**Driverless pallet crane for narrow aisles**

**Who and why**
- Warehouse integrators who replace manned narrow-aisle trucks in racking that already stands.
- One machine per aisle stores and fetches pallets on the left, on the right and at a conveyor in front.

**Loads and site**
- 1,200 kg on EN 13382 pallets with 100 mm openings. Loads measure up to 1,300 mm deep, 1,100 mm wide and 2,300 mm high.
- The aisle is 1,810 mm between stored loads. The lowest rack tier stands 200 mm up, on beams.
- In front, pallets also stand on the floor, with open space to turn them.
- Highest tier: 6.0 m. Clear height: 10 m, raised load included.
- Nothing may be fixed to racks or roof.
- The first site has 10.5 m of floor for the track and its stops, and needs at least 4.5 m of travel.
- Dry indoor hall, two shifts, fenced.

**Performance**
- Travel 100 m/min; lift 30 m/min with full load.
- Half turn of the load within 10 s.
- 20 pallets an hour.
- 400 V three-phase; about 22 kW of drives.

**Safety and service**
- EN 528 applies. The load must not fall if whatever lifts it breaks.
- A mechanic reaches the top of the machine without a platform truck.

**Delivery**
- Up to 6 t with its track.
- Apart from track, no piece is longer than 6.5 m, to pass the hall doors.

**Business**
- 40 machines a year.
- Cost matters: a middle-priced machine that has to beat a truck with its driver.
- The maker is a steel fabricator with a machine shop. The press brake folds 4 m at most, and the lathe cuts threads only with straight-edged tools.

**Design reasoning**

**1. Three load cases set the sizes**
- Pallet at the side: its centre lies 815 mm from the turning axis. 11.8 kN × 0.815 m = 9.6 kN·m, reversing with the side. The fork carrier adds an estimated 0.7. A load 1,300 mm deep sits 50 mm further out, which adds 6% and lies within the load factors below.
- Pallet in front: the centre is 1,770 mm ahead of the line on which the carriage hangs, so 20.8 kN·m. Boom, forks and frame add about 5.
- Lifting: 1,200 kg plus about 1,060 kg of carriage, boom and forks is 22.2 kN.

**2. Turning forks ahead of one mast**
Telescopic forks between two masts serve both racks but not a floor place in front. I put turning forks on a boom ahead of a single mast. With racks and roof out of bounds, the mast is held from the floor only.

The turning axis lies 1,100 mm ahead of the mast's front. An 1,100 mm wide load held sideways then passes the front claws' bolt heads by 45 mm.

**3. A 200 mm saddle in an 1,810 mm aisle**
The load rides across the aisle beside the boom. To store it, the fork heels move from 475 mm on one side to 905 mm on the other, 1,380 mm. I give the boom 1,400 mm between buffers. A 200 mm saddle makes the traverse frame 1,600 mm wide, and every millimetre more of saddle costs stroke or aisle.

**4. Two racks hold the pallet level**
Rollers on so narrow a saddle stand 116 mm apart. They would see 10.3 / 0.116 = 89 kN, too much for 72 mm stud rollers. Instead, two pinions are fixed on one 50 mm shaft and mesh with racks 580 mm apart. Apart from backlash, the saddle can roll only by twisting that shaft, and the racks take 10.3 / 0.58 = 17.8 kN each.

- Teeth are module 6, 70 mm wide and induction-hardened. I estimate 960 MPa on the flanks with load factors, against 1,170 allowed; to be tested.
- Three 12 mm dowels pin each rack: 17.8 kN / 339 mm² = 52 MPa.
- Price: shaft twist and backlash let the saddle roll about 2 mrad, some 3 mm at the fork tips.
- Drive: 5.1 N·m × 31.5 × 0.92 / 0.063 m = 2.3 kN at 0.29 m/s.

**5. The swivel**
A 60 mm shaft runs in two bronze bushes 363 mm apart: 10.3 / 0.363 = 28 kN each, or 6 MPa. A thrust bearing carries the weight. Pallet inertia is about 1,090 kg·m². Reaching 0.47 rad/s in 1 s takes 510 N·m, and bush friction about 170. The gearmotor gives 650 N·m rated and 975 peak, so a start draws a little on the peak.

The bought forks are 120 × 40 mm: 5.9 kN × 600 mm / 32,000 mm³ = 110 MPa.

**6. A tall carriage on a folded box mast**
The carriage's lower front rollers and upper back rollers stand 1,290 mm apart, so a pallet in front loads each with 26 / 1.29 / 2 = 10 kN. A shorter carriage would gain lift height but load the rollers more.

The mast is a 480 × 680 mm box of 6 mm S355, 108 kg/m. With the pallet in front at full height it bends about 5 mm: 26 kN·m from the rollers and about 6 from the rope at its head, × (7.2 m)² / 2EI, with I = 8.5 × 10⁸ mm⁴ and the braces ignored. One length would not pass the doors, so it is bolted at 2.75 m. The upper part is 5,725 mm long, butt-welded from two 2,800 mm folds.

**7. Hoist on the floor, rope over the top**
A motor on the mast head would put its weight at the worst place. The drum sits on the base. Two falls halve the pull to 11.1 kN on a 10 mm rope.
- 98 N·m × 22 × 0.92 / 0.145 m × 2 = 27 kN, against 22.2 needed.
- Full lift winds 14.8 turns. The barrel has 18, and more than two stay on at the bottom.
- The groove has a flat floor and two flanks, which this lathe can cut.

**8. Rails, rigid bogies and claws**
Eight 280 mm wheels run on two HEB 100 rails 1,360 mm apart. With a pallet out at the side, pallet and forks tip the crane about one rail with about 11 kN·m, and base and mast alone hold it with about 24. With a pallet in front, the centre of gravity lies ahead of the front cross-beam, so a bogie pivoted there would let the crane tip. The bogies are rigid and the rails are levelled on screws. Claws under the rail heads hold the crane in a hard stop.

Both front bogies are driven, with a chain tying their wheels: 3.4 kN against 5.8 t × 0.3 m/s² = 1.7 kN.

**9. Stopping and falling**
At full speed the loaded crane holds 8.1 kJ, more than two 2.5 kJ buffers take. Flags near the aisle's ends therefore limit it to 0.9 m/s, or 2.4 kJ. An overrun can still bring 70% of full speed, 4.0 kJ, within the buffers' 5.0. The front stop lies low between the rails and the base passes over it, which gains travel. If the rope breaks, an overspeed governor trips two 25 kN wedge catches on the tracks.

**10. Power and cables**
A shrouded conductor rail feeds the cabinet on the base. Four cables climb the right brace to a box on the mast, then hang in a cable chain to the carriage. A second chain feeds the boom. Data goes by infrared.

**Making, at 40 a year**
No part earns a die or a casting pattern.
- Base, mast, carriage and boom: laser- or plasma-cut plate and sawn sections, welded; housing seats and the mast's bolted faces are machined afterwards.
- Mast shells: one fold each.
- Lift tracks: tempered 42CrMo4 bar, sawn and tapped, on packers faced to set them straight.
- Wheels, sheaves, hubs, drum: turned.
- Long shafts: ground bar, sawn and keyed.
- Racks and pinions: racks milled, pinions hobbed, both then hardened.
- Bought: gearmotors, bearings, stud rollers, forks, catches, buffers, ladder, switchgear.

**Assembly and service**
1. Level and anchor the rails; set the base on them and add the claws.
2. Fit the hoist, lower mast, upper mast and braces; plumb the tracks.
3. Fit ladder, mast head and cabinet.
4. Bring the carriage to the tracks and bolt on its remaining roller brackets.
5. Bolt on the traverse frame with its racks already shimmed and dowelled. Run in the saddle and lower the pinions through its top.
6. Fit swivel blocks, forks, shaft and gear unit; reeve the rope and test brakes and limits.

Wheels lift out through covered hatches in the bogies.

**Check against the brief**
- 1,200 kg: sized for throughout; load test to come.
- Two shifts: not shown; the life of welds, shafts, rope and rollers must be worked out.
- Aisle: met. The tightest place is 50 mm, at a swivel bumper with the boom on its buffers.
- 6.0 m tier: met; forks reach 6.73 m before the final limit cuts the lift. Floor in front: met; forks 40 mm thick and 40 mm up enter the 100 mm openings.
- 200 mm side tier: met. Forks must clear the 110 mm rails, so there is no floor tier at the sides.
- 10 m height: met. The machine is 8.74 m high and a raised load reaches 9.11 m.
- Travel: met, 5.07 m, on 9.3 m of floor with the end stops.
- Lift speed: met, 1,460 rpm / 22 × 0.911 m / 2 = 30 m/min.
- Travel speed: geared for 100 m/min, but missed on the first site: √(5.07 m × 0.3 m/s²) = 1.23 m/s, or 74 m/min. It needs 0.74 m/s² between the slow-down flags, which takes 4.3 kN from drives rated for 3.4, or the buyer's answer on whether 74 will do.
- Half turn: 7.7 s calculated; to be tested.
- 20 pallets an hour: the longest moves add up to about 80 s before positioning, of 180 allowed; to be tested.
- Supply: met, 22.1 kW at 400 V.
- Mass: 4.7 to 5.1 t with track, estimated; to be weighed.
- Longest piece: met, 5.73 m apart from track.
- Nothing on racks or roof: met.
- EN 528 and the catches: to be tested.
- Access: not met. The ladder ends 90 mm under the mast's cap, but the front sheave is a 1.1 m reach, too far to lean from a ladder 8 m up. Before release the mast head needs a railed platform, clear of the raised carriage, that brings both sheaves within arm's length. The model still lacks this platform.
- Cost: not costed; parts and hours must be priced against a truck with its driver.

Weak spots still open: the lift's cable chain hangs without a trough and needs one. The saddle's roller channels are unhardened S355; their wear must be worked out, or hard strips added. Rigid bogies depend on level rails; I must work out the error they bear and ask the buyer whether the floor keeps to it.

design.py (build123d, millimetres) builds the pieces and their assembly, and ends with product, the parts list, where each made piece names the folder of its shop programs. Part 1 of 8:

FILE: design.py
"""Trilateral stacker crane for 1200 kg pallets: floor rails, base, mast, lift carriage, traversing boom and swivelling forks."""
import math
from functools import cache

from build123d import *


# ---------------------------------------------------------------- pose
LIFT_Z = 5420  # underside of the forks; heights on carriage, boom and forks count from here
BOOM_X = -700
STROKE, OVERTRAVEL = 700, 10  # traverse, each way from the middle to the buffers; a pick stops short of them
LOWEST = 30  # underside of the forks with the carriage on its buffers

# ---------------------------------------------------------------- standard sizes
PITCH = {3: 0.5, 4: 0.7, 6: 1, 8: 1.25, 10: 1.5, 12: 1.75, 16: 2, 20: 2.5}
CLEAR = {3: 3.2, 4: 4.5, 6: 6.6, 8: 9, 10: 11, 12: 13.5, 16: 17.5, 20: 22}
CAP_HEAD = {3: (5.5, 2.5), 4: (7, 3), 6: (10, 5), 8: (13, 6), 10: (16, 8), 12: (18, 10), 16: (24, 14)}  # ISO 4762: head, key
HEX_HEAD = {12: (18, 7.5), 16: (24, 10), 20: (30, 12.5)}  # ISO 4017: across flats, height
KEYS = {40: (12, 8, 5, 3.3), 44: (12, 8, 5, 3.3), 50: (14, 9, 5.5, 3.8), 60: (18, 11, 7, 4.4)}  # DIN 6885 by shaft: width, height, depth in shaft, depth in hub
CIRCLIPS = {25: (23.9, 1.2, 1.3, 3), 40: (37.5, 1.75, 1.85, 4.4)}  # DIN 471 by shaft: groove, ring, groove width, ring width
AXLE_D, PINION_SHAFT_D, BIG_SHAFT_D = 40, 50, 60
BEARING_D, BEARING_W, BEARING_RING, BEARING_SHOULDER = 80, 18, 52, 70  # 6208-2RS C3; the tight seats take up the extra clearance
BIG_BEARING_D, BIG_BEARING_W, BIG_BEARING_RING, BIG_BEARING_SHOULDER = 110, 27, 69, 99  # 6310-2RS C3
ROLLER_D, ROLLER_W, ROLLER_GAP, STUD_D, STUD_L, STUD_COLLAR = 72, 29, 1.6, 24, 49.5, 44  # stud track roller
ROLLER_SEAT, ECCENTRIC, THIN_NUT = 28, 1, 12  # its eccentric collar sets it 1 either way; two thin nuts lock it
ROLLER_COLLAR_L, STUD_THREAD, STUD_KEY = 22, 25, 14  # the collar's and the thread's length; a key fits either end of the stud
ROLLER_PLATE, ROLLER_WASHER_T = 20, 5  # every plate that carries a stud roller; the washer bridges the collar's end and the plain shank
SLIP, SPIGOT_PLAY = 0.03, 0.1  # come off a pin that is pushed in by hand, and off a bolted housing's spigot
TIGHT, K6, SHRUNK = 0.02, 0.01, 0.065  # interference of a bearing in its housing and on a live axle, and of a pinion on its shaft (T6/h6)
HUB_BORE = BIG_SHAFT_D + 0.04  # keyed hubs slide along ground shafting of stock size
PINION_BORE = PINION_SHAFT_D - SHRUNK  # their shaft is ground shafting too, and longer than the lathe
TAPER, TAPER_L, SHIM_T = 0.4, 3, 2  # ground lead-in of a long shaft; a pack of shims as drawn, made up to suit on assembly
LEAD, END_PLAY, WEDGE_WASHER_T = 1, 0.5, 2  # lead-in chamfer; room before a circlip on a welded frame; M12 lock washer
LIGHT_WALL, THIN_BEND = 4, 1.5  # wall of the light hollow sections; inside radius of folded brackets, in thicknesses
SCREW_PORT, RACK_PORT = 25, 20  # holes that let the head of an M16 or an M10 screw through
CLINCH_HOLE = 8.7  # M6 self-clinching nut

# ---------------------------------------------------------------- track
RAIL_X, RAIL_START, RAIL_L = 680, -2300, 9000  # the length is the aisle's
RAIL_W, RAIL_H, RAIL_FLANGE, RAIL_WEB = 100, 100, 10, 6  # HEB 100
SOLE_L, SOLE_W, SOLE_T, SOLE_PITCH, ANCHOR_X = 200, 100, 10, 1090, 78  # the anchors in the floor slab are left out
LEVEL_SCREWS, LEVEL_SCREW_L = [(-72, 30), (72, 30)], 20  # they level the rail before its sole plates are grouted and anchored
RAIL_TOP = SOLE_T + RAIL_H
END_STOP_W, END_STOP_L, END_STOP_H, END_STOP_T, BUFFER_Z = 200, 300, 350, 20, 285
LOW_STOP_Y, LOW_STOP_H, LOW_BUFFER_X, LOW_BUFFER_Z = 630, 105, 52, 70  # the front stop lies between the rails and the base passes over it
END_ANCHORS = [(x, y) for x in (-65, 65) for y in (90, 250)]
BUSBAR_X, BUSBAR_Y, BUSBAR_L, BUSBAR_W, BUSBAR_Z = 400, 450, 6000, 24, (20, 104)
BUSBAR_POLES, BUSBAR_SLOT, BUSBAR_DEEP, COLLECTOR_X = (35, 53, 71, 89), 6, 14, 300  # its four slots open to the side and take no finger
SLOW_X, SLOW_ZONE, SLOW_FLAG_H, SLOW_FLAG_T = -400, 1200, 100, 4  # over a flag at each end of the aisle the safety controller allows 0.9 m/s
SLOW_FLAG_L, SLOW_FLAG_PATH = SLOW_ZONE + 50, [(-35, 0), (20, 0), (20, SLOW_FLAG_H - SLOW_FLAG_T), (60, SLOW_FLAG_H - SLOW_FLAG_T)]

# ---------------------------------------------------------------- base
WHEEL_D, WHEEL_W, WHEEL_HUB_W, WHEEL_SEAT_D, WHEEL_RECESS = 280, 70, 110, 44, 15  # a live wheel slides on to its keyed seat, and the axle's collar lies in the recess
WHEEL_BOSS_D, WHEEL_SPIGOT, SPROCKET_Z, SPROCKET_T, SPROCKET_PCD = 140, 100, 50, 8, 120  # SPROCKET_Z: from the wheel's middle
DRIVE_PITCH, DRIVE_ROLLER, DRIVE_INNER, DRIVE_W, DRIVE_H = 15.875, 10.16, 9.65, 19.6, 14.73  # roller chain 10B-1, ISO 606
SPROCKET_TEETH, DRIVE_RUN, SPROCKET_FLANK = 34, 43, 22  # a chain in each front bogie drives and brakes both its wheels
SPROCKET_R = DRIVE_PITCH / 2 / math.sin(math.pi / SPROCKET_TEETH)
WHEEL_Y = math.floor(DRIVE_RUN * DRIVE_PITCH / 2)  # the wheels stand so far from the middle of their bogie
SLIPPER_W, SLIPPER_L, SLIPPER_T, SLIPPER_LEAD, SLIPPER_SCREW_X, SLIPPER_WASHER_T = 120, 100, 16, 45, 20, 1.6  # it is shimmed down on to the chain as that wears
AXLE_Z = RAIL_TOP + WHEEL_D / 2
BOGIE_Y = (40, 2040)  # the bogies are rigid: with a pallet out in front, the centre of gravity lies ahead of the front cross beam
BOGIE_L, BOGIE_W, BOGIE_T, BOGIE_LOW, BOGIE_LID, BASE_TOP = 1000, 160, 15, 140, 10, 370
SKIRT_LAND = 6  # a bogie's inner side reaches so far past the cross beam's end, which is welded all round
BOGIE_WEB_NOTCH, BOGIE_WEB_TONGUE = 33, (180, 270)  # a web ties each bogie's sides behind the cross beam; its notches pass the chain over the slipper's whole take-up
WHEEL_SLOT_W, WHEEL_SLOT_L, HATCH_L = WHEEL_W + 8, 210, 196  # a wheel lifts out through the lid once its cover is off
WHEEL_COVER_W, WHEEL_COVER_L, WHEEL_COVER_T, WHEEL_COVER_SCREWS = 140, 310, 3, [(x, y) for x in (-52, 52) for y in (-130, 130)]
SPACER_D, SHORT_SPACER, LONG_SPACER = 50, 10, WHEEL_HUB_W - 2 * BEARING_W  # faced to suit the welded frames
PIN_HEAD, PIN_END = 8, 6  # head height; length beyond the circlip's face
HOUSING_D, HOUSING_T, HOUSING_SPIGOT, HOUSING_DEEP, HOUSING_PCD = 150, 12, 110, 15, 130
AXLE_END = BOGIE_W / 2 + BEARING_W - HOUSING_DEEP  # outer face of a live axle's bearings
GUIDE_Y, GUIDE_PLATE_L, GUIDE_X = -140, 120, (RAIL_W + ROLLER_D) / 2 + ECCENTRIC  # the rollers open from 100 to 104, the widest flange of EN 10034
CLAW_W, CLAW_T, CLAW_LOW, CLAW_GAP, CLAW_BOLTS = 200, 20, 55, 2, [(x, z) for x in (-40, 40) for z in (165, 210)]  # each holds 47 kN when the crane meets its buffers
RAM_L, RAM_STROKE, RAM_BOLT_X = 280, 100, 34  # two hydraulic buffers each way stop 70% of full speed, the most that the slow-down flags let through
BEAM, BEAM_WALL, BEAM_Y, SPINE_W = 250, 8, (145, 1985), 400
FRONT_BEAM_DEEP, FRONT_BEAM_WALL = 150, 12  # the lift tracks and the carriage's lower rollers pass ahead of the front cross beam
BEAM_FACE, SPINE_Y = BEAM_Y[0] - FRONT_BEAM_DEEP / 2, (BEAM_Y[0] + FRONT_BEAM_DEEP / 2, BEAM_Y[1] - BEAM / 2)
PLINTH_Y, PLINTH_T, PLINTH_WEB_T, PLINTH_TAIL = -5, 15, 10, 90  # a plinth between the tracks carries the mast's front; PLINTH_Y: the back of its face plate
HANGER_Y, HANGER_Z = BEAM_Y[1] + BEAM / 2, (30, 300)  # carries the forward buffers under the rear cross beam
SEAT_T, FOOT_T, FOOT_X, FOOT_FRONT, FOOT_BACK = 25, 20, 320, -30, 760
FRONT_BOLTS = [(x, 30) for x in (-185, -90, 0, 90, 185)]  # in the recess of the mast's front
FOOT_BOLTS = [(s * 285, y) for s in (-1, 1) for y in (110, 290, 470, 640)] + [(x, 722) for x in (-150, 0, 150)] + FRONT_BOLTS
SHELF_X, SHELF_Y, SHELF_W, SHELF_T, SHELF_GUSSET_L = 125, -135, 110, 20, 50  # seats of the carriage buffers
BEARER_W, BEARER_H, BEARER_X, BEARER_Y, BEARER_L = 100, 150, 410, 1950, 510  # two bearers on the rear cross beam hold the cabinet over the bogies
PAD_L, PAD_W, PAD_T, PAD_HOLE_X, OPTICS_Y = 130, 100, 12, 50, 2250
TAB_W, TAB_T, SLOW_SWITCH_Y, SWITCH_GAP = 50, 8, BEAM_Y[1] + BEAM / 2 + 30, 4
BIG_BUFFER, RED_BUFFER, FLAT_BUFFER, SMALL_BUFFER = (100, 60, 16), (50, 30, 10), (50, 15, 10), (40, 40, 8)  # diameter, height, stud

# ---------------------------------------------------------------- mast
MAST_W, MAST_DEEP, MAST_WALL, MAST_BEND = 480, 680, 6, 14
LOWER_LENGTH, MAST_LENGTH = 2310, 2800  # the section above the bolted splice is two lengths butt-welded, as the brake folds 4000 at most
MAST_LOW = BASE_TOP + SEAT_T + FOOT_T
FOOT_SIDE = [(MAST_W / 2, FOOT_FRONT, 10), (MAST_W / 2, BEAM_FACE, 8), (FOOT_X, BEAM_FACE, 15), (FOOT_X, FOOT_BACK, 15)]  # seat and foot are cut back round the tracks
SPLICE_Z = MAST_LOW + LOWER_LENGTH + SEAT_T
UPPER_LOW = SPLICE_Z + FOOT_T
MAST_TOP = UPPER_LOW + 2 * MAST_LENGTH
SPLICE_EAR, SPLICE_BACK = (300, 440), MAST_DEEP + 60
SPLICE_BOLTS = FRONT_BOLTS + [(s * 266, y) for s in (-1, 1) for y in (335, 405)] + [(x, MAST_DEEP + 28) for x in (-185, 0, 185)]
SPLICE_GUSSET_X, SPLICE_GUSSET_H = 138, 150
MAST_INNER = MAST_W - 2 * MAST_WALL
MAST_PATH = [(MAST_W / 2, 0), (MAST_W / 2, MAST_DEEP), (0, MAST_DEEP)]
RIB_DEEP, RIB_H, RIB_T, RIB_PITCH = 60, 36, 3, 350
RIB_PATH = [(RIB_DEEP, -RIB_H / 2), (RIB_DEEP, RIB_H / 2), (0, RIB_H / 2), (0, -RIB_H / 2)]
LOWER_RIBS = 6
RIB_Z = [600 + k * RIB_PITCH for k in range(LOWER_RIBS)] + [3225 + k * RIB_PITCH for k in range(15)]
DIAPHRAGM_Z = [1050 + k * 1000 for k in range(8)]
TRACK_W, TRACK_DEEP, TRACK_LOW, TRACK_TOP, TRACK_THREAD = 40, 60, 40, 8455, 27
PACKER_T, PACKER_W, PACKER_L = 10, 50, 100  # faced to suit, so that the tracks stand straight, plumb and 580 over their outsides within 0.3
TRACK_OUT = MAST_W / 2 + PACKER_T + TRACK_W
DOWEL_D, DOWEL_L, DOWEL_HOLE = 12, 40, 22  # lines the tracks up across the splice, and pins the racks
LOWER_SCREWS = [-1090, *((k - 2.5) * RIB_PITCH for k in range(6)), 1090]  # the tracks' screws, from the middle of a length of mast
UPPER_SCREWS = [-1340, *((k - 3) * RIB_PITCH for k in range(7)), 1340]
LOWER_MIDDLE, UPPER_MIDDLES = MAST_LOW + LOWER_LENGTH / 2, [UPPER_LOW + k * MAST_LENGTH for k in (0.5, 1.5)]
LOWER_SCREW_Z, UPPER_SCREW_Z = [LOWER_MIDDLE + z for z in LOWER_SCREWS], [middle + z for middle in UPPER_MIDDLES for z in UPPER_SCREWS]
TAIL_SCREW_Z = TRACK_LOW + PACKER_L / 2  # each track's tail is screwed to a cheek of the plinth
TRACK_CAP_L, TRACK_CAP_T, TOP_BUFFER_X = 135, 20, 342
STUB, STUB_Z, STUB_Y, REAR_BAR_Z = 120, 2960, 340, 2630  # rests for transport
FOOT_GUSSET_Y = (200, 560)
LADDER_X, LADDER_LOW, LADDER_L, LADDER_W, RUNG_PITCH = 380, 1000, 3640, 400, 280  # it stands at the mast's rear right corner, behind the cable chain
STILE_W, STILE_DEEP, LADDER_RESTS, LADDER_TUBE, LADDER_WALL, LADDER_ARM_X = 25, 60, (280, 2800), 50, 5, 100
STILE_Y, REST_L = (LADDER_W + STILE_W) / 2, 480
LADDER_Y = MAST_DEEP + LADDER_TUBE + REST_L / 2
BRACE, BRACE_WALL, BRACE_X, BRACE_L, BRACE_END, LEAN = 80, 5, 220, 3830, 45, 18  # BRACE_L from pin to pin
BRACE_PIN_D, LUG_T, LUG_GAP, LUG_R = 25, 12, BRACE + 0.8, 42  # the upper lugs are welded with the braces pinned and the mast plumb
BRACE_LOW_Y, BRACE_LOW_Z = 1940, 445
SIN, COS = math.sin(math.radians(LEAN)), math.cos(math.radians(LEAN))
BRACE_TOP_Y, BRACE_TOP_Z = BRACE_LOW_Y - BRACE_L * SIN, BRACE_LOW_Z + BRACE_L * COS
BRACE_SEAT_T = 20
CLIP_Z, CLIP_T, CLIP_SCREW_Y, CLIP_LANES = [600 + k * 650 for k in range(5)], 15, 27, [-18, -6, 6, 18]  # cable clips on the back of the right brace
MAST_BOX_X, MAST_BOX_Z = 130, 4480
CHAIN_X, CHAIN_FIXED_Y, CHAIN_FIXED_Z, CHAIN_R, CHAIN_D = 345, 640, 4300, 140, 46
LINK_W, LINK_H, BEND_Z = 54, 56, 3460
FLAG_Y, FLAG_W, FLAG_L = 245, 40, 200  # over a flag, the last 100 at each end, the limit switch allows the lift only creep speed
FINAL_Y, FINAL_Z, FINAL_GAPS = 205, 1120, (10, 40)  # the final limit switch meets flags of its own so far before the lower and the upper buffers

# ---------------------------------------------------------------- mast head and rope
ROPE_D, ROPE_R, ROPE_Y = 10, 140, -145  # ROPE_R: the rope's radius round a sheave
SHEAVE_D, SHEAVE_W, SHEAVE_DISH, SHEAVE_HUB, SHEAVE_RIM = 298, 2 * BEARING_W + SHORT_SPACER, 14, 110, 245
GROOVE_R, GROOVE_ANGLE, DISH_R = 5.3, 22.5, 4
TOP_SHEAVE_Y, TOP_SHEAVE_Z = (ROPE_Y + ROPE_R, 690), 8590
HEAD_T, HEAD_FRONT = 20, -55
HEAD_TOP = MAST_TOP + 2 * HEAD_T
HEAD_BOLT_X, HEAD_BOLT_Y = 68, (130, 570)  # four lie under the cheeks' flanges
HEAD_BOLTS = [(s * HEAD_BOLT_X - ROPE_R, y) for s in (-1, 1) for y in HEAD_BOLT_Y] + [(190, 300), (190, 620)]
KEEPER_GAP, KEEPER_RISE = 3, 60  # over each top sheave an end plate, and a bolt so many degrees up, keep a slack rope in its groove
CHEEK_H, CHEEK_FLANGE, CHEEK_WALL = 160, 60, 10
CHEEK_Y, CHEEK_L = sum(TOP_SHEAVE_Y) / 2, TOP_SHEAVE_Y[1] - TOP_SHEAVE_Y[0] + SHEAVE_D + 2 * KEEPER_GAP
KEEPER_Y, KEEPER_Z = (round((SHEAVE_D / 2 + KEEPER_GAP + 6) * f(math.radians(KEEPER_RISE))) for f in (math.cos, math.sin))
CHEEK_GAP = SHEAVE_W + 2 * SHORT_SPACER
PEDESTAL_W, PEDESTAL_L, PEDESTAL_Y = 200, 300, 350
ANCHOR_Z, ANCHOR_DROP = 8600, 300
GOVERNOR_Y, TENSIONER_L = -38, 500

# ---------------------------------------------------------------- hoist
DRUM_X, DRUM_Y, DRUM_Z, DRUM_R = -55, 940, 600, 145  # DRUM_R: to the rope's middle
BARREL_D, BARREL_BORE, BARREL_L, DRUM_LEAD, DRUM_TURNS = 288, 260, 240, 11.5, 18
DRUM_GROOVE, DRUM_ROOT, DRUM_ANGLE = 4, 5.8, 60  # as deep as DIN 15061 asks; floor and flanks cradle the rope in place of its radius, as the lathe cuts no round helix
HOOD_R, HOOD_T, HOOD_X, HOOD_SCREWS = DRUM_R + ROPE_D / 2 + 4, 4, (-116, 84), [(x, 187) for x in (-76, 44)]  # keeps slack turns from crossing
DRUM_DISC_D, DRUM_DISC_T, DRUM_HUB_D, DRUM_HUB_L, DRUM_HUB_OUT = 360, 10, 100, 100, 35
CLAMP_Z, CLAMP_ROPE, CLAMP_GRIP = -BARREL_L / 2 + 13, 11, 12  # the rope's end is clamped on the plain end of the barrel, beside the screws
HOIST_X, HOIST_PLATE_T, STAND_X, STAND_T, UNIT_BOLTS = 430, 20, -245, 20, 143  # the motor's cowl draws off past the right brace; UCF212
HOIST_FOOT, HOIST_BRACKET_Y = DRUM_Z - BASE_TOP - HOIST_PLATE_T, (-55, 115)
HOOD_PATH = [(-30, HOOD_R), (64, HOOD_R), (HOOD_R, 64), (HOOD_R, -HOIST_FOOT), (205, -HOIST_FOOT)]
HOIST_BOLTS = [(x, y) for x in (-132, 132) for y in (-100, 160)]
HOIST_SHAFT, UNIT_SCREW_Z, HOIST_FOOT_T = (STAND_X - 70, HOIST_X + 32), 58, 22

# ---------------------------------------------------------------- gearmotors
# motor: diameter over the fins, stator length, cowl length, shaft
HOIST_MOTOR, TRAVEL_MOTOR, HEAD_MOTOR = (300, 330, 230, 42), (190, 240, 180, 28), (140, 160, 130, 18)
# gear case: half height, width along the output, reach to the motor's flange, output bore, length of shaft in it
HOIST_GEAR, TRAVEL_GEAR = (150, 220, 230, BIG_SHAFT_D, 150), (100, 150, 170, AXLE_D, 98)
TRAVERSE_GEAR, FLAT_GEAR = (78, 120, 100, PINION_SHAFT_D, 98), (102, 120, 116, BIG_SHAFT_D, 98)
GEAR_WALL, OUTPUT_OUT, OUTPUT_WEB = 8, 8, 10
FLAT_WHEEL_D, FLAT_PINION_D, FLAT_TEETH_Z = 184, 46, (-48, 0)  # the swivel gear's last stage
CARRIER_D, CARRIER_Z, CARRIER_NECK, SUN_D = 124, (8, 48), 40, 24  # the planet carrier of its pre-stage, on the layshaft
TRAVEL_GEAR_X, TORQUE_ARM, EAR_T = 495, 128, 20
TRAVEL_RATIO, HOIST_RATIO, TRAVERSE_RATIO, SWIVEL_STAGES = 12.5, 22, 31.5, (75, 4)

# ---------------------------------------------------------------- carriage
UPRIGHT_W, UPRIGHT_DEEP, UPRIGHT_WALL, UPRIGHT_X, UPRIGHT_Y, UPRIGHT_LOW, UPRIGHT_TOP = 100, 120, 12, 245, -140, 10, 1650
HOT_CORNER = 1.5  # outer radius of the hot-finished uprights, in walls
UPRIGHT_OUT, CARRIAGE_INNER, CARRIAGE_FRONT = UPRIGHT_X + UPRIGHT_W / 2, 2 * UPRIGHT_X - UPRIGHT_W, UPRIGHT_Y - UPRIGHT_DEEP / 2
SILL_LOW, SILL_H, TIE_H, TIE_DEEP, TIE_Z, GUSSET = 170, 100, 80, 40, 1460, 100
APRON_W, APRON_T, NOTCH_W = 540, 8, 200  # the apron braces the uprights' feet to the sill; its notch, so wide at the top, passes over the low end stop
SHEAVE_Z, SHEAVE_PLATE_T, SHEAVE_PLATE_Z = 1240, 30, (1080, 1320)
SHEAVE_PLATE_Y = ROPE_Y + SHEAVE_W / 2 + SHORT_SPACER
KEEPER_D, KEEPER_L, KEEPER_ANGLE = 12, 60, 25  # two bars under the sheave keep a slack rope in its groove
SHIELD_W, SHIELD_R, SHIELD_T, SHIELD_EYE = 380, 165, 4, 40  # the shield before the sheave closes the rope's nip; the pin's head shows in its eye
SHIELD_POST_D, SHIELD_POST_L, SHIELD_POSTS = 20, 80, [(x, z) for x in (-172, 172) for z in (-60, 60)]
ROLLER_Z = {-1: 200, 1: 1490}  # lower and upper roller brackets
BACK_ROLLER_Z, ROLLER_ARM_H = 560, 100  # the lower rollers behind the tracks only bear under hard braking, and ride high enough to clear the mast's foot
ROLLER_Y, SIDE_ROLLER_Y, SIDE_ROLLER_RISE = (-ROLLER_D / 2, TRACK_DEEP + ROLLER_D / 2), 46, 100
BRACKET_FRONT, BRACKET_BACK, BRACKET_STEP, BRACKET_H, BRACKET_RIB_T, BRACKET_RIB_W = -190, 150, 45, 162, 12, 55
BRACKET_SCREWS = [(UPRIGHT_Y + y, z) for y in (-25, 25) for z in (-10, 70, 122)]
LOWER_BRACKET_BACK, LOWER_BRACKET_BAY = TRACK_DEEP - SIDE_ROLLER_Y, -75  # a lower side roller's stud points forward, and its nuts lie in the bay
ROLLER_ARM_SCREWS = [(UPRIGHT_Y + y, z) for y in (-25, 25) for z in (-28, 28)]
HIGHEST = TRACK_TOP - RED_BUFFER[1] - ROLLER_Z[1] - BRACKET_H  # underside of the forks with the carriage at the top buffers
CATCH_Z, TRIP_Y, TRIP_FLATS, TRIP_L, GOVERNOR_SCREW = 1170, -60, 16, 548, (98, 1110)
CATCH_SCREWS = [(UPRIGHT_Y + y, z) for y in (-25, 25) for z in (-62, 62)]
ARM_T, ARM_Z, BOX_Y, BOX_Z, LIMIT_Z = 8, (760, 1085), 115, 925, 1000
BOX_W, BOX_H, BOX_DEEP, BOX_WALL, BOX_GLAND_X, BOX_GLAND_Z = 200, 300, 110, 2, (-57, -19, 19, 57), 55
BOX_SCREWS = [(x, y) for x in (-60, 60) for y in (-125, 125)]
LID_SCREWS = [(x, y) for x in (-90, 90) for y in (-140, 140)]
BOARD_L, BOARD_W, BOARD_T, BOARD_Y, BOSS_H = 130, 90, 1.6, -45, 12
BOARD_HOLES = [(x, y) for x in (-60, 60) for y in (-40, 40)] + [(0, 0)]
BOARD_INPUTS, BOARD_TRUNK = [(x, -28) for x in range(-50, 51, 20)], (0, 32)  # terminals for six sensors and the signal cable
STRIP_Y, STRIP_SCREW_X = 65, 72
BOX_EARTH, PANEL_EARTH, FLOOR_EARTH, DOOR_EARTH = (85, 15), (230, -492), (-BEARER_X, 210), (670, 0)  # earth screws
LOCK_WASHER_T, EARTH_LUG_T, EARTH_LUG_L, EARTH_LUG_D = 0.7, 1, 22, 6.6

# ---------------------------------------------------------------- traverse frame
FRAME_W, FRAME_Z, FRAME_BACK, RAIL_BEAM_H, RAIL_BEAM_DEEP, FRAME_WALL = 1600, 760, -220, 80, 100, 6  # FRAME_Z: its middle
RACK_RISE = 290  # each rack lies so far from the middle
POST_W, POST_DEEP, POST_WALL, POST_L = 80, 60, 8, 2 * RACK_RISE - RAIL_BEAM_H
FRAME_FRONT, FRAME_HALF = FRAME_BACK - RAIL_BEAM_DEEP, RACK_RISE + RAIL_BEAM_H / 2
FRAME_BOLT_Z = (-200, -10, 40, 165, 215)
MID_RAIL_H, MID_RAIL_Z, STAY_X = 120, 20, 530
MID_RAIL_L = FRAME_W / 2 - POST_W - UPRIGHT_X - POST_W / 2
CHANNEL_W, CHANNEL_H, CHANNEL_WALL, STRIP_W, STRIP_T = 110, 55, 18, 40, 10  # a lift truck's mast channel: a roller bears on its flange with 9 kN, or 15 with the forks to the front
CHANNEL_Y = FRAME_BACK - RAIL_BEAM_DEEP / 2
MODULE, TEETH, BACKLASH, RACK_H, RACK_T = 6, 21, 0.3, 70, 50  # the teeth carry the whole moment of a load at the side, either way round
RACK_SCREW_X = [-735 + k * 210 for k in range(8)]
RACK_DOWEL_X = (-630, 0, 630)  # dowels pass each rack's thrust to its beam; they are reamed in once the two racks are shimmed and timed
PITCH_R = MODULE * TEETH / 2
RACK_FRONT = FRAME_FRONT - SHIM_T - RACK_T  # shims at each screw set the mesh
PINION_Y = RACK_FRONT + MODULE - PITCH_R
END_PLATE_T, END_SCREW_Z, END_BUFFER, RED_BUFFER_AT = 12, (-200, 0, 200), (-352, 60), (-295, -50)
END_NOTCH_Y, END_NOTCH_Z, END_LOBE_Y = -280, (105, 256), -385  # the notches let the saddle's cheeks, rollers and cables pass while the buffers on the lobe give
TRAY_X, TRAY_W, TRAY_H, TRAY_T = (-285, 790), 50, 25, 5  # a channel guides the traverse chain
LOOP_R, LOOP_Y = 110, FRAME_BACK - POST_DEEP - TRAY_W / 2
LOOP_X = 310 + BOOM_X / 2  # the chain runs right from the saddle and bends about this point
LOOP_W, LOOP_H, LOOP_D, LOOP_FIXED_X, LOOP_MOVING_X = 38, 36, 32, -220, -48
LOOP_SCREW_X, LOOP_TAIL, DRIVER_X, DRIVER_T = (33, 48), 2, (-104, -30), 6

# ---------------------------------------------------------------- saddle and boom
COLUMN_W, COLUMN_DEEP, COLUMN_WALL, COLUMN_Y = 180, 120, 8, -565
COLUMN_HALF, COLUMN_FRONT = FRAME_HALF + CHANNEL_H + 5, COLUMN_Y - COLUMN_DEEP / 2
SADDLE_W, SADDLE_ROLLER_X, SADDLE_BACK, SADDLE_CHEEK_T = 200, 58, -228, 10
CARRY_Y, CARRY_Z = FRAME_FRONT + 2, POST_L / 2 - STRIP_T - ROLLER_D / 2  # the rollers that run on the wear strips
CARRY_EDGE = (CARRY_Z - 44, POST_L / 2 - STRIP_T - 3)
STOP_BAR_W, STOP_BAR_T, STOP_BAR_LAP = FRAME_W - 2 * (STROKE + SMALL_BUFFER[1]), 15, 14
DRIVER_Z = FRAME_Z + CARRY_EDGE[0] - DRIVER_T - LOOP_H / 2  # the middle of the traverse chain's upper run
TRAY_LINE = DRIVER_Z - 2 * LOOP_R  # and of its lower run
TRAY_Z = TRAY_LINE - LOOP_H / 2  # the tray's floor
PINION_HUB_D, PINION_HUB_L, PINION_BOSS_D, PINION_BOSS_L = 76, 20, 65, 5  # the hub points inward, and the boss bears on the bearing beside it
SLEEVE_DEEP = COLUMN_HALF + ROLLER_PLATE - RACK_RISE - RACK_H / 2 - PINION_BOSS_L  # each housing reaches down to its pinion
SLEEVE_D, SLEEVE_FLANGE, SLEEVE_PCD, SLEEVE_SCREW_ANGLE = 140, 180, 160, 30  # the pinions go in through the upper housing's seat; its screws lie where the cheeks brace the plate
OILER_W, OILER_T, OILER_SCREW_Z = 40, 16, 18
TRAVERSE_Z, TRAVERSE_ARM = 1275, 110
PINION_SHAFT = (FRAME_Z - RACK_RISE - RACK_H / 2 - PINION_BOSS_L - BIG_BEARING_W - TAPER_L, TRAVERSE_Z - TRAVERSE_GEAR[1] / 2 - OUTPUT_OUT + TRAVERSE_GEAR[4])
SWIVEL_Y, NOSE_Y, NOSE_T, NOSE_W = -1100, 130, 20, 160  # a load 1100 wide passes ahead of the front claws; NOSE_Y: from the swivel axis to the nose plate
NOSE_BACK = SWIVEL_Y + NOSE_Y + NOSE_T
BOOM_W, BOOM_T, BOOM_NOSE_Z, BOOM_ROOT_Z, BOOM_SLOTS = 120, 10, (230, 670), (450, 990), [(-770, 470), (-680, 530)]
BUMPER_AT, BUMPER_D, BUMPER_L, BUMPER_STUD = (SWIVEL_Y + 255, 515), 50, 55, 10
BLOCK_W, BLOCK_L, BLOCK_H, BLOCK_Z, BLOCK_CHEEK_T = 100, 120, 100, {-1: 267, 1: 650}, 20  # a load at the side bends the cheeks
BLOCK_BOLTS = [(y, z) for y in (-42, 42) for z in (-28, 28)]
BUSH_D, BUSH_L, BUSH_PLAY, BUSH_GRIP, GREASE_WAY = 70, 80, 0.16, 0.09, 5  # pressing in takes half of the play
THRUST_D, THRUST_H, THRUST_RECESS, THRUST_PLAY = 85, 17, 12, 1  # 51112; its lower washer floats, so that only the bushes take side load
CAM_Z, CAM_T, CAM_R, CAM_LOBE = (425, 455, 485), 12, 45, 52
SWITCH_Y, SWITCH_T = 80, 4
SWITCH_PATH = [(-30, NOSE_Y), (-30, SWITCH_Y), (30, SWITCH_Y), (30, NOSE_Y)]
GUARD_T, GUARD_Z, GUARD_SCREW_Z = 2, (345, 572), (375, 460, 545)
FLAT_GEAR_Z, FLAT_EAR = 863, (-120, NOSE_Y + NOSE_T / 2)
NOSE_TOP = FLAT_GEAR_Z - FLAT_GEAR[1] / 2 - 3

# ---------------------------------------------------------------- fork carrier
PLATE_X, PLATE_T, PLATE_W, PLATE_LOW, PLATE_TOP = 155, 20, 560, 140, 750  # pallets are set down 1810 apart, 78 clear of the side buffers
PORT_D, PORT_Y, PORT_Z = 90, 80, (350, 490)
WEB_Y, WEB_T, WEB_DEEP, CROSS_WEB_Z = 220, 20, 30, (420, 580)
FORK_LUG_T, HUB_D, HUB_R, HUB_T, HUB_SPIGOT = 20, 150, 70, 50, 100
FORK_LUG_Z = {-1: BLOCK_Z[-1] - BLOCK_H / 2 - 3, 1: BLOCK_Z[1] + BLOCK_H / 2 - THRUST_RECESS + THRUST_H}  # the faces toward the blocks
SWIVEL_SHAFT = (FORK_LUG_Z[-1] - FORK_LUG_T - HUB_T, FLAT_GEAR_Z - FLAT_GEAR[1] / 2 - OUTPUT_OUT + FLAT_GEAR[4])
FORK_L, FORK_W, FORK_T, FORK_H, FORK_Y = 1200, 120, 40, PLATE_TOP, 220  # 560 over the forks, for the openings of an EN 13382 pallet
FORK_BOLTS = [(y, z) for y in (-35, 35) for z in (280, 480, 680)]
EYE_Z, EYE_SCREW_Y, EYE_W, EYE_H = 120, 20, 54, 50
EYES = [(0, EYE_Z), (-115, 30)]  # one sees the load on the forks; the other looks along the pallet's opening at the rack

# ---------------------------------------------------------------- cabinet
CABINET_W, CABINET_T, CABINET_Y, CABINET_DEEP, CABINET_H = 1500, 2, 2070, 395, 1600
SHELL_PATH = [(CABINET_DEEP, CABINET_H), (0, CABINET_H), (0, 0), (CABINET_DEEP, 0)]
DOOR_FRAME_T, OPENING_X, OPENING_H, MULLION = 5, (45, 712), 1500, 40  # two sealed doors close the back; x counts from the middle
DOOR_X, DOOR_H, DOOR_DEEP, DOOR_GAP, DOOR_SWING = (10, 738), 1560, 12, 2, 228  # a door folds back round the cabinet's corner until it meets the frame
DOOR_PATH = [(DOOR_X[1], DOOR_GAP), (DOOR_X[1], DOOR_DEEP), (DOOR_X[0], DOOR_DEEP), (DOOR_X[0], DOOR_GAP)]
STIFFENER, STIFFENER_X, STIFFENER_L = 25, (130, 600), 1380
SEAL_W, SEAL_H, SEAL_LAND = 12, 14, 4  # the shut door squeezes its foam by 4
HINGE_D, HINGE_L, HINGE_PIN_D, HINGE_LUG, HINGE_OFF, HINGE_Z = 13, 40, 8, 6, 8, (250, 1350)  # weld-on hinges with drive-in pins; HINGE_OFF: from the pin to the face that is welded
LOCK_X, LOCK_Y, LOCK_D, LOCK_SPINDLE, LOCK_SQUARE, TONGUE_L, TONGUE_T = 70, 400, 22, 12, 8, 45, 8  # quarter-turn locks
TONGUE_W, TONGUE_RAMP = 36, (12, 6)  # the ramps' run and rise; they rise further than the seal is squeezed
LOCK_L = DOOR_DEEP + DOOR_FRAME_T
CABINET_BOLTS = [(s * BEARER_X, y) for s in (-1, 1) for y in (100, 320)]
VENT, VENT_AT = 125, [(200, 190), (200, 1400)]
STOP_AT, SWITCH_AT, LAMP_AT, PANEL_HOLE = (290, 760), (290, 470), (290, 880), 22.3
GLAND_AT = [(x, s) for s in (90, 160) for x in (-120, -60, 0, 60, 120)] + [(300, 90), (300, 160), (-300, 160)]  # on the front wall: across, and up
GLAND_D, SMALL_GLAND_D, SMALL_GLANDS = 25, 16, (10, 11)  # two switches' leads take the small size
RESISTOR_S, RESISTOR_SCREWS = 880, [(x, s) for x in (-110, 110) for s in (-265, 265)]
RESISTOR_POST_D, RESISTOR_GAP, PLUG_HOLE = 30, 150, 12  # air rises between the resistor and the cabinet; each post is also plug-welded from inside
PANEL_W, PANEL_H, PANEL_T, PANEL_S, STANDOFF_D, STANDOFF_L, STANDOFF_THREAD = 660, 1020, 3, 740, 25, 25, 12
PANEL_SCREWS = [(x, s) for x in (-305, 305) for s in (-485, 485)]
INVERTER_S, DIN_S, DIN_L, DIN_SCREW_X = 240, (-400, -160), 560, 268
INVERTERS = {"Hoist": (200, 210, 380, 230), "Travel": (0, 130, 320, 210), "Traverse": (-250, 90, 260, 180), "Swivel": (-140, 90, 260, 180)}  # place, width, height, depth

SIDES = (-1, 1)
UP, DOWN, RIGHT, LEFT, FRONT, BACK = Rot(0, 0, 0), Rot(180, 0, 0), Rot(0, 90, 0), Rot(0, -90, 0), Rot(90, 0, 0), Rot(-90, 0, 0)  # where a piece's z points
OUTWARD, INWARD, ENDWARD = {-1: LEFT, 1: RIGHT}, {-1: RIGHT, 1: LEFT}, {-1: DOWN, 1: UP}
STANDING, HANGING = (Align.CENTER, Align.CENTER, Align.MIN), (Align.CENTER, Align.CENTER, Align.MAX)
CUT = Mode.SUBTRACT
WALL = BACK * Rot(0, 0, 180)  # the cabinet's front wall: y up, z inward
CLIP_SEATS = [Pos(s * CLIP_SCREW_Y, BRACE / 2, z - BRACE_L / 2) * BACK for z in CLIP_Z for s in SIDES]
GUARD_SEATS, CAM_SCREW = [Pos(-NOSE_W / 2, NOSE_Y + NOSE_T / 2, z) * LEFT for z in GUARD_SCREW_Z], Rot(0, 0, 60) * RIGHT
HOUSING_SCREWS = [(HOUSING_PCD / 2 * math.cos(math.radians(a)), HOUSING_PCD / 2 * math.sin(math.radians(a))) for a in range(45, 360, 90)]
SLEEVE_SCREWS = [(s * SLEEVE_PCD / 2 * math.cos(math.radians(SLEEVE_SCREW_ANGLE)), e * SLEEVE_PCD / 2 * math.sin(math.radians(SLEEVE_SCREW_ANGLE))) for s in SIDES for e in SIDES]
SPROCKET_SEATS = [Rot(0, 0, a) * Pos(SPROCKET_PCD / 2, 0, SPROCKET_Z - SPROCKET_T / 2) for a in range(45, 360, 90)]


# ================================================================ sketch elements and features
def outline(*corners, mode=Mode.ADD):
    """A polygon in the open sketch; a corner's third number is its radius."""
    face = Face(Wire.make_polygon([c[:2] for c in corners]))
    for u, v, r in (c for c in corners if len(c) == 3 and c[2]):
        face = face.fillet_2d(r, [face.vertices().sort_by_distance((u, v))[0]])
    add(face if face.normal_at().Z > 0 else -face, mode=mode)


def rectangle(u0, u1, v0, v1, r=0, mode=Mode.ADD):
    outline((u0, v0, r), (u1, v0, r), (u1, v1, r), (u0, v1, r), mode=mode)


def circles(d, *centres, mode=CUT):
    with Locations(*centres):
        Circle(d / 2, mode=mode)


def mirrored(*half):
    """The corners of an outline that is symmetric about its second axis, from those on the right."""
    return [*half, *((-c[0], *c[1:]) for c in reversed(half))]


def box_section(w, h, wall, corner=2):
    RectangleRounded(w, h, corner * wall)
    RectangleRounded(w - 2 * wall, h - 2 * wall, (corner - 1) * wall, mode=CUT)


def channel_section(w, h, wall):
    outline(*mirrored((w / 2, 0), (w / 2, h), (w / 2 - wall, h), (w / 2 - wall, wall)))


def folded_section(path, t, r):
    """Sheet of thickness t on the left of the path, bent with inside radius r."""
    ways = [(Vector(b) - Vector(a)).normalized() for a, b in zip(path, path[1:])]
    near, far = [], []
    for point, a, b in zip(path, ways[:1] + ways, ways + ways[-1:]):
        turn = a.cross(b).Z
        other = Vector(point) + Vector(-a.Y - b.Y, a.X + b.X) * (t / (1 + a.dot(b)))
        radii = (0, 0) if abs(turn) < 1e-9 else (r + t, r) if turn > 0 else (r, r + t)
        near.append((*point, radii[0]))
        far.append((other.X, other.Y, radii[1]))
    outline(*near, *reversed(far))


def block(x0, x1, y0, y1, z0, z1, mode=Mode.ADD):
    with Locations(((x0 + x1) / 2, (y0 + y1) / 2, (z0 + z1) / 2)):
        Box(abs(x1 - x0), abs(y1 - y0), abs(z1 - z0), mode=mode)


def disc(d, z0, z1, *places, mode=Mode.ADD):
    """A cylinder from z0 to z1 on the z axis, or on that of each place."""
    with Locations(*(place * Pos(0, 0, (z0 + z1) / 2) for place in places or [UP])):
        Cylinder(d / 2, abs(z1 - z0), mode=mode)


def hexagon(flats, z0, z1, mode=Mode.ADD, place=UP):
    add(place * Solid.extrude(Pos(0, 0, z0) * Face(Wire.make_polygon([Vector(flats / math.sqrt(3), 0).rotate(Axis.Z, a) for a in range(0, 360, 60)])), (0, 0, z1 - z0)), mode=mode)


def blind_thread(d, depth, *places):
    """Tapped holes that go down from each place, with the core drill's run-on and point."""
    core = round(d - PITCH[d], 1)
    drilled = depth + 2 * PITCH[d]
    disc(d, -depth, 0, *places, mode=CUT)
    disc(core, -drilled, 0, *places, mode=CUT)
    with Locations(*(place * Pos(0, 0, -drilled) for place in places)):
        Cone(0, core / 2, 0.3 * core, align=HANGING, mode=CUT)


def dowel_hole(*places):
    """Reamed blind holes that go down from each place, with the drill's point."""
    disc(DOWEL_D, -DOWEL_HOLE, 0, *places, mode=CUT)
    with Locations(*(place * Pos(0, 0, -DOWEL_HOLE) for place in places)):
        Cone(0, DOWEL_D / 2, 0.3 * DOWEL_D, align=HANGING, mode=CUT)


def hub_keyway(d, z0, z1):
    width, _, _, depth = KEYS[d]
    block(0, d / 2 + depth, -width / 2, width / 2, z0, z1, CUT)


def shaft_keyways(d, *seats):
    """Closed keyways on the +x side; a seat is (middle, length)."""
    width, _, depth, _ = KEYS[d]
    for z, length in seats:
        add(Solid.extrude(Plane.YZ.offset(d / 2 - depth) * Pos(0, z) * slot_face(length, width), (depth, 0, 0)), mode=CUT)


def slot_face(length, width):
    with BuildSketch() as slot:
        SlotOverall(length, width, rotation=90)
    return slot.face()


def circlip_groove(d, z, way=1):
    """Corners of a DIN 471 groove that begins at z, in rising order."""
    floor, _, width, _ = CIRCLIPS[d]
    z0, z1 = sorted((z, z + way * width))
    return [(d / 2, z0), (floor / 2, z0), (floor / 2, z1), (d / 2, z1)]


def ring_profile(bore, d, z0, z1, lead=LEAD):
    """Section of a ring with its four edges broken."""
    a, b = bore / 2, d / 2
    return [(a, z0 + lead), (a + lead, z0), (b - lead, z0), (b, z0 + lead), (b, z1 - lead), (b - lead, z1), (a + lead, z1), (a, z1 - lead)]


def shaft_profile(start, *steps):
    """Half section of a ground shaft with a lead-in at each end; a step is (diameter, where it ends)."""
    corners = [(d / 2, z) for (d, end), begin in zip(steps, [start + TAPER_L, *(end for _, end in steps)]) for z in (begin, end)]
    (first, _), (last, end) = corners[0], corners[-1]
    return [(0, start), (first - TAPER, start), *corners[:-1], (last, end - TAPER_L), (last - TAPER, end), (0, end)]


# ================================================================ track
def make_sole_plate():
    with BuildPart() as plate:
        with BuildSketch():
            RectangleRounded(SOLE_L, SOLE_W, 6)
            circles(CLEAR[12], (-ANCHOR_X, 0), (ANCHOR_X, 0))
            circles(12, *LEVEL_SCREWS)
        extrude(amount=SOLE_T)
    return plate.part


def make_end_stop_foot():
    with BuildPart() as plate:
        with BuildSketch():
            rectangle(-END_STOP_W / 2, END_STOP_W / 2, 0, END_STOP_L, 6)
            circles(CLEAR[16], *END_ANCHORS)
        extrude(amount=END_STOP_T)
    return plate.part


def make_end_stop_face():
    with BuildPart() as plate:
        with BuildSketch(Plane.XZ):
            outline(*mirrored((70, END_STOP_T), (70, END_STOP_H, 15)))
        extrude(amount=-END_STOP_T)
    return plate.part


def make_low_stop_face():
    with BuildPart() as plate:
        with BuildSketch(Plane.XZ):
            outline(*mirrored((END_STOP_W / 2 - 6, END_STOP_T), (END_STOP_W / 2 - 6, LOW_STOP_H, 10)))
        extrude(amount=-END_STOP_T)
    return plate.part


def make_end_stop_rib():
    with BuildPart() as plate:
        with BuildSketch(Plane.YZ):
            outline((END_STOP_T, END_STOP_T), (END_STOP_L - 20, END_STOP_T), (END_STOP_L - 20, 45), (END_STOP_T + 25, END_STOP_H - 20), (END_STOP_T, END_STOP_H - 20))
        extrude(amount=BOGIE_T / 2, both=True)
    return plate.part


def make_slow_down_flag():
    """A folded Z, anchored through its foot."""
    with BuildPart() as flag:
        with BuildSketch(Plane.YZ):
            folded_section(SLOW_FLAG_PATH, SLOW_FLAG_T, THIN_BEND * SLOW_FLAG_T)
        extrude(amount=SLOW_FLAG_L / 2, both=True)
        disc(CLEAR[10], 0, SLOW_FLAG_T, *(Pos(s * (SLOW_FLAG_L / 2 - 150), -18) for s in SIDES), mode=CUT)
    return flag.part

# ================================================================ base
def bogie_side(*skirt):
    """The live axle lies toward +y; the arch clears the nut of a guide roller."""
    top, half = BASE_TOP - BOGIE_LID, BOGIE_L / 2
    with BuildPart() as plate:
        with BuildSketch(Plane.YZ):
            outline((-half, BOGIE_LOW), (GUIDE_Y - 35, BOGIE_LOW), (GUIDE_Y - 35, BOGIE_LOW + 45, 20), (GUIDE_Y + 35, BOGIE_LOW + 45, 20), (GUIDE_Y + 35, BOGIE_LOW), *skirt, (half, BOGIE_LOW), (half, top), (-half, top))
            circles(AXLE_D, (-WHEEL_Y, AXLE_Z))
            circles(HOUSING_SPIGOT, (WHEEL_Y, AXLE_Z))
            circles(10, *((WHEEL_Y + u, AXLE_Z + v) for u, v in HOUSING_SCREWS))
        extrude(amount=BOGIE_T / 2, both=True)
    return plate.part


def make_bogie_side():
    return bogie_side()


def make_inner_bogie_side():
    """Its skirt closes the end of either cross beam; a guide plate butts against it."""
    start, end, low = GUIDE_Y + GUIDE_PLATE_L / 2, SPINE_Y[0] - BOGIE_Y[0] + SKIRT_LAND, BASE_TOP - BEAM - SKIRT_LAND
    return bogie_side((start, BOGIE_LOW), (start, low, 5), (end, low, 20), (end, BOGIE_LOW, 5))


def make_bogie_lid():
    with BuildPart() as plate:
        with BuildSketch():
            Rectangle(BOGIE_W, BOGIE_L)
            with Locations((0, -WHEEL_Y), (0, WHEEL_Y)):
                RectangleRounded(WHEEL_SLOT_W, WHEEL_D + 6, 8, mode=CUT)
                RectangleRounded(BOGIE_W - 2 * BOGIE_T, HATCH_L, 8, mode=CUT)
            circles(6, *((x, s * WHEEL_Y + y) for s in SIDES for x, y in WHEEL_COVER_SCREWS), *((s * SLIPPER_SCREW_X, 0) for s in SIDES))
        extrude(amount=-BOGIE_LID)
    return plate.part


def make_bogie_web():
    """Leads the outer side's load into the cross beam; its tongue, toward +x, reaches the inner side between the chain's runs."""
    top, half, (low, high) = BASE_TOP - BOGIE_LID, BOGIE_W / 2 - BOGIE_T, BOGIE_WEB_TONGUE
    notch = half - BOGIE_WEB_NOTCH
    with BuildPart() as plate:
        with BuildSketch(Plane.XZ):
            outline((-half, BOGIE_LOW), (notch, BOGIE_LOW), (notch, low, 12), (half, low), (half, high), (notch, high, 12), (notch, top), (-half, top))
        extrude(amount=BOGIE_T / 2, both=True)
    return plate.part


def make_wheel_cover():
    with BuildPart() as plate:
        with BuildSketch():
            RectangleRounded(WHEEL_COVER_W, WHEEL_COVER_L, 8)
            RectangleRounded(WHEEL_SLOT_W, WHEEL_SLOT_L, 8, mode=CUT)
            circles(CLEAR[6], *WHEEL_COVER_SCREWS)
        extrude(amount=WHEEL_COVER_T)
    return plate.part


def make_chain_slipper():
    """Hangs under the lid, over the drive chain's upper run."""
    lead = SLIPPER_T / 2 * math.tan(math.radians(SLIPPER_LEAD))
    with BuildPart() as slipper:
        with BuildSketch(Plane.YZ):
            outline(*mirrored((SLIPPER_L / 2 - lead, -SLIPPER_T / 2), (SLIPPER_L / 2 + lead, SLIPPER_T / 2)))
        extrude(amount=SLIPPER_W / 2, both=True)
        disc(CLEAR[6], -SLIPPER_T, SLIPPER_T, *(Pos(s * SLIPPER_SCREW_X, 0) for s in SIDES), mode=CUT)
    return slipper.part


def make_bogie_front():
    with BuildPart() as plate:
        with BuildSketch(Plane.XZ):
            rectangle(-BOGIE_W / 2, BOGIE_W / 2, BOGIE_LOW, BASE_TOP)
            circles(12, *CLAW_BOLTS)
        extrude(amount=BOGIE_T)
    return plate.part


def make_bogie_rear():
    with BuildPart() as plate:
        add(make_bogie_front())
        disc(12, 0, BOGIE_T, *(Pos(s * RAM_BOLT_X, 0, BUFFER_Z) * FRONT for s in SIDES), mode=CUT)
    return plate.part


def make_rail_sweeper():
    """Closes a bogie's inner end and reaches down to 5 over the rail."""
    with BuildPart() as plate:
        with BuildSketch(Plane.XZ):
            outline(*mirrored((RAIL_W / 2 + 4, RAIL_TOP + 5, 3), (RAIL_W / 2 + 4, RAIL_TOP - 12), (BOGIE_W / 2 + 5, RAIL_TOP - 12), (BOGIE_W / 2 + 5, BOGIE_LOW - 10), (BOGIE_W / 2, BOGIE_LOW), (BOGIE_W / 2, BASE_TOP)))
        extrude(amount=-BOGIE_T)
    return plate.part


def make_claw():
    """Hooks under the rail's upper flange and stops the crane tipping."""
    under = RAIL_TOP - RAIL_FLANGE - CLAW_GAP
    with BuildPart() as plate:
        with BuildSketch(Plane.XZ):
            outline(*mirrored((RAIL_W / 2 + 8, RAIL_TOP + 5, 5), (RAIL_W / 2 + 8, under, 5), (22, under), (22, CLAW_LOW, 5), (CLAW_W / 2, CLAW_LOW, 15), (CLAW_W / 2, BOGIE_LOW), (BOGIE_W / 2, CLAW_BOLTS[-1][1] + 25, 8)))
            circles(CLEAR[12], *CLAW_BOLTS)
        extrude(amount=CLAW_T)
    return plate.part


def make_guide_plate():
    with BuildPart() as plate:
        with BuildSketch():
            outline(*mirrored((BOGIE_W / 2 + 8, -GUIDE_PLATE_L / 2), (GUIDE_X + 36, -30, 12), (GUIDE_X + 36, 30, 12), (BOGIE_W / 2 + 8, GUIDE_PLATE_L / 2)))
            outline(*mirrored((WHEEL_SLOT_W / 2, -GUIDE_PLATE_L / 2), (WHEEL_SLOT_W / 2, -30, 8)), mode=CUT)
            circles(ROLLER_SEAT, (-GUIDE_X, 0), (GUIDE_X, 0))
        extrude(amount=-ROLLER_PLATE)
    return plate.part


def cross_beam(depth, wall):
    with BuildPart() as tube:
        with BuildSketch(Plane.YZ):
            box_section(depth, BEAM, wall)
        extrude(amount=RAIL_X - BOGIE_W / 2, both=True)
    return tube.part


def make_front_cross_beam():
    return cross_beam(FRONT_BEAM_DEEP, FRONT_BEAM_WALL)


def make_cross_beam():
    return cross_beam(BEAM, BEAM_WALL)


def make_plinth_face():
    with BuildPart() as plate:
        with BuildSketch(Plane.XZ):
            Rectangle(MAST_W, BEAM)
        extrude(amount=PLINTH_T)
    return plate.part


def make_plinth_web():
    """Stands behind a buffer's shelf."""
    with BuildPart() as bar:
        with BuildSketch():
            rectangle(-PLINTH_WEB_T / 2, PLINTH_WEB_T / 2, PLINTH_Y, BEAM_FACE)
        extrude(amount=BEAM / 2, both=True)
    return bar.part


def make_plinth_cheek():
    """Hooks under the front cross beam and holds the tail of a lift track."""
    under = BASE_TOP - BEAM
    with BuildPart() as plate:
        with BuildSketch(Plane.YZ):
            outline((PLINTH_Y, TRACK_LOW, 5), (BEAM_FACE, TRACK_LOW, 20), (BEAM_FACE + PLINTH_TAIL, under - 15), (BEAM_FACE + PLINTH_TAIL, under), (BEAM_FACE, under, 5), (BEAM_FACE, BASE_TOP), (PLINTH_Y, BASE_TOP))
            circles(CLEAR[16], (TRACK_DEEP / 2, TAIL_SCREW_Z))
        extrude(amount=PLINTH_WEB_T / 2, both=True)
    return plate.part


def make_spine():
    with BuildPart() as tube:
        with BuildSketch(Plane.XZ):
            box_section(SPINE_W, BEAM, BEAM_WALL)
        extrude(amount=(SPINE_Y[1] - SPINE_Y[0]) / 2, both=True)
    return tube.part


*BEARER_SEATS, BEARER_EARTH = [Pos(0, CABINET_Y + y - BEARER_Y, BEARER_H / 2) for _, y in [*CABINET_BOLTS[:2], FLOOR_EARTH]]


def make_bearer():
    with BuildPart() as tube:
        with BuildSketch(Plane.XZ):
            box_section(BEARER_W, BEARER_H, BEAM_WALL)
        extrude(amount=-BEARER_L)
        disc(8, -BEAM_WALL, 0, *BEARER_SEATS, mode=CUT)
        disc(6, -BEAM_WALL, 0, BEARER_EARTH, mode=CUT)
    return tube.part


def make_mast_seat():
    """Here and on every welded pad the tap runs on into the wall behind; that run-out isn't drawn"""
    with BuildPart() as plate:
        with BuildSketch():
            outline(*mirrored(*FOOT_SIDE))
            rectangle(-150, 150, 260, 620, 40, CUT)
            circles(20, *FOOT_BOLTS)
        extrude(amount=SEAT_T)
    return plate.part


def make_buffer_shelf():
    with BuildPart() as plate:
        with BuildSketch():
            outline(*mirrored((SHELF_W / 2, -SHELF_W / 2, 40), (SHELF_W / 2, PLINTH_Y - PLINTH_T - SHELF_Y)))
            circles(BIG_BUFFER[2], (0, 0))
        extrude(amount=-SHELF_T)
    return plate.part


def make_buffer_hanger():
    with BuildPart() as plate:
        with BuildSketch(Plane.XZ):
            rectangle(-LOW_BUFFER_X - 55, LOW_BUFFER_X + 55, *HANGER_Z, 10)
            circles(12, *((s * LOW_BUFFER_X + k * RAM_BOLT_X, LOW_BUFFER_Z) for s in SIDES for k in SIDES))
        extrude(amount=-END_STOP_T)
    return plate.part


def gusset(foot):
    with BuildPart() as plate:
        with BuildSketch(Plane.XZ):
            outline((0, 0), (foot, 0), (foot, 10), (10, GUSSET), (0, GUSSET))
        extrude(amount=5, both=True)
    return plate.part


def make_gusset():
    return gusset(GUSSET)


def make_shelf_gusset():
    return gusset(SHELF_GUSSET_L)


def make_torque_lug():
    eye = BOGIE_Y[0] + WHEEL_Y - TORQUE_ARM - SPINE_Y[0]
    with BuildPart() as plate:
        with BuildSketch(Plane.YZ):
            outline((0, -50), (eye + 24, -25, 10), (eye + 24, 25, 10), (0, 50))
            circles(16, (eye, 0))
        extrude(amount=EAR_T / 2, both=True)
    return plate.part


def make_sensor_pad():
    with BuildPart() as plate:
        with BuildSketch():
            Rectangle(PAD_L, PAD_W)
            circles(8, (-PAD_HOLE_X, 0), (PAD_HOLE_X, 0))
        extrude(amount=-PAD_T)
    return plate.part


def make_switch_tab():
    """Under the rear cross beam; the slow-down switch hangs at the origin."""
    with BuildPart() as plate:
        with BuildSketch():
            rectangle(-TAB_W / 2, TAB_W / 2, -110, TAB_W / 2, 6)
            circles(12, (0, 0))
        extrude(amount=-TAB_T)
    return plate.part


def brace_lug(rise):
    """The pin's hole is the origin; the welded edge lies rise below it."""
    with BuildPart() as plate:
        with BuildSketch(Plane.YZ):
            outline(*mirrored((65, -rise), (LUG_R, 0)))
            Circle(LUG_R)
            circles(BRACE_PIN_D + 0.3, (0, 0))
        extrude(amount=LUG_T / 2, both=True)
    return plate.part


def make_lower_brace_lug():
    return brace_lug(BRACE_LOW_Z - BASE_TOP)
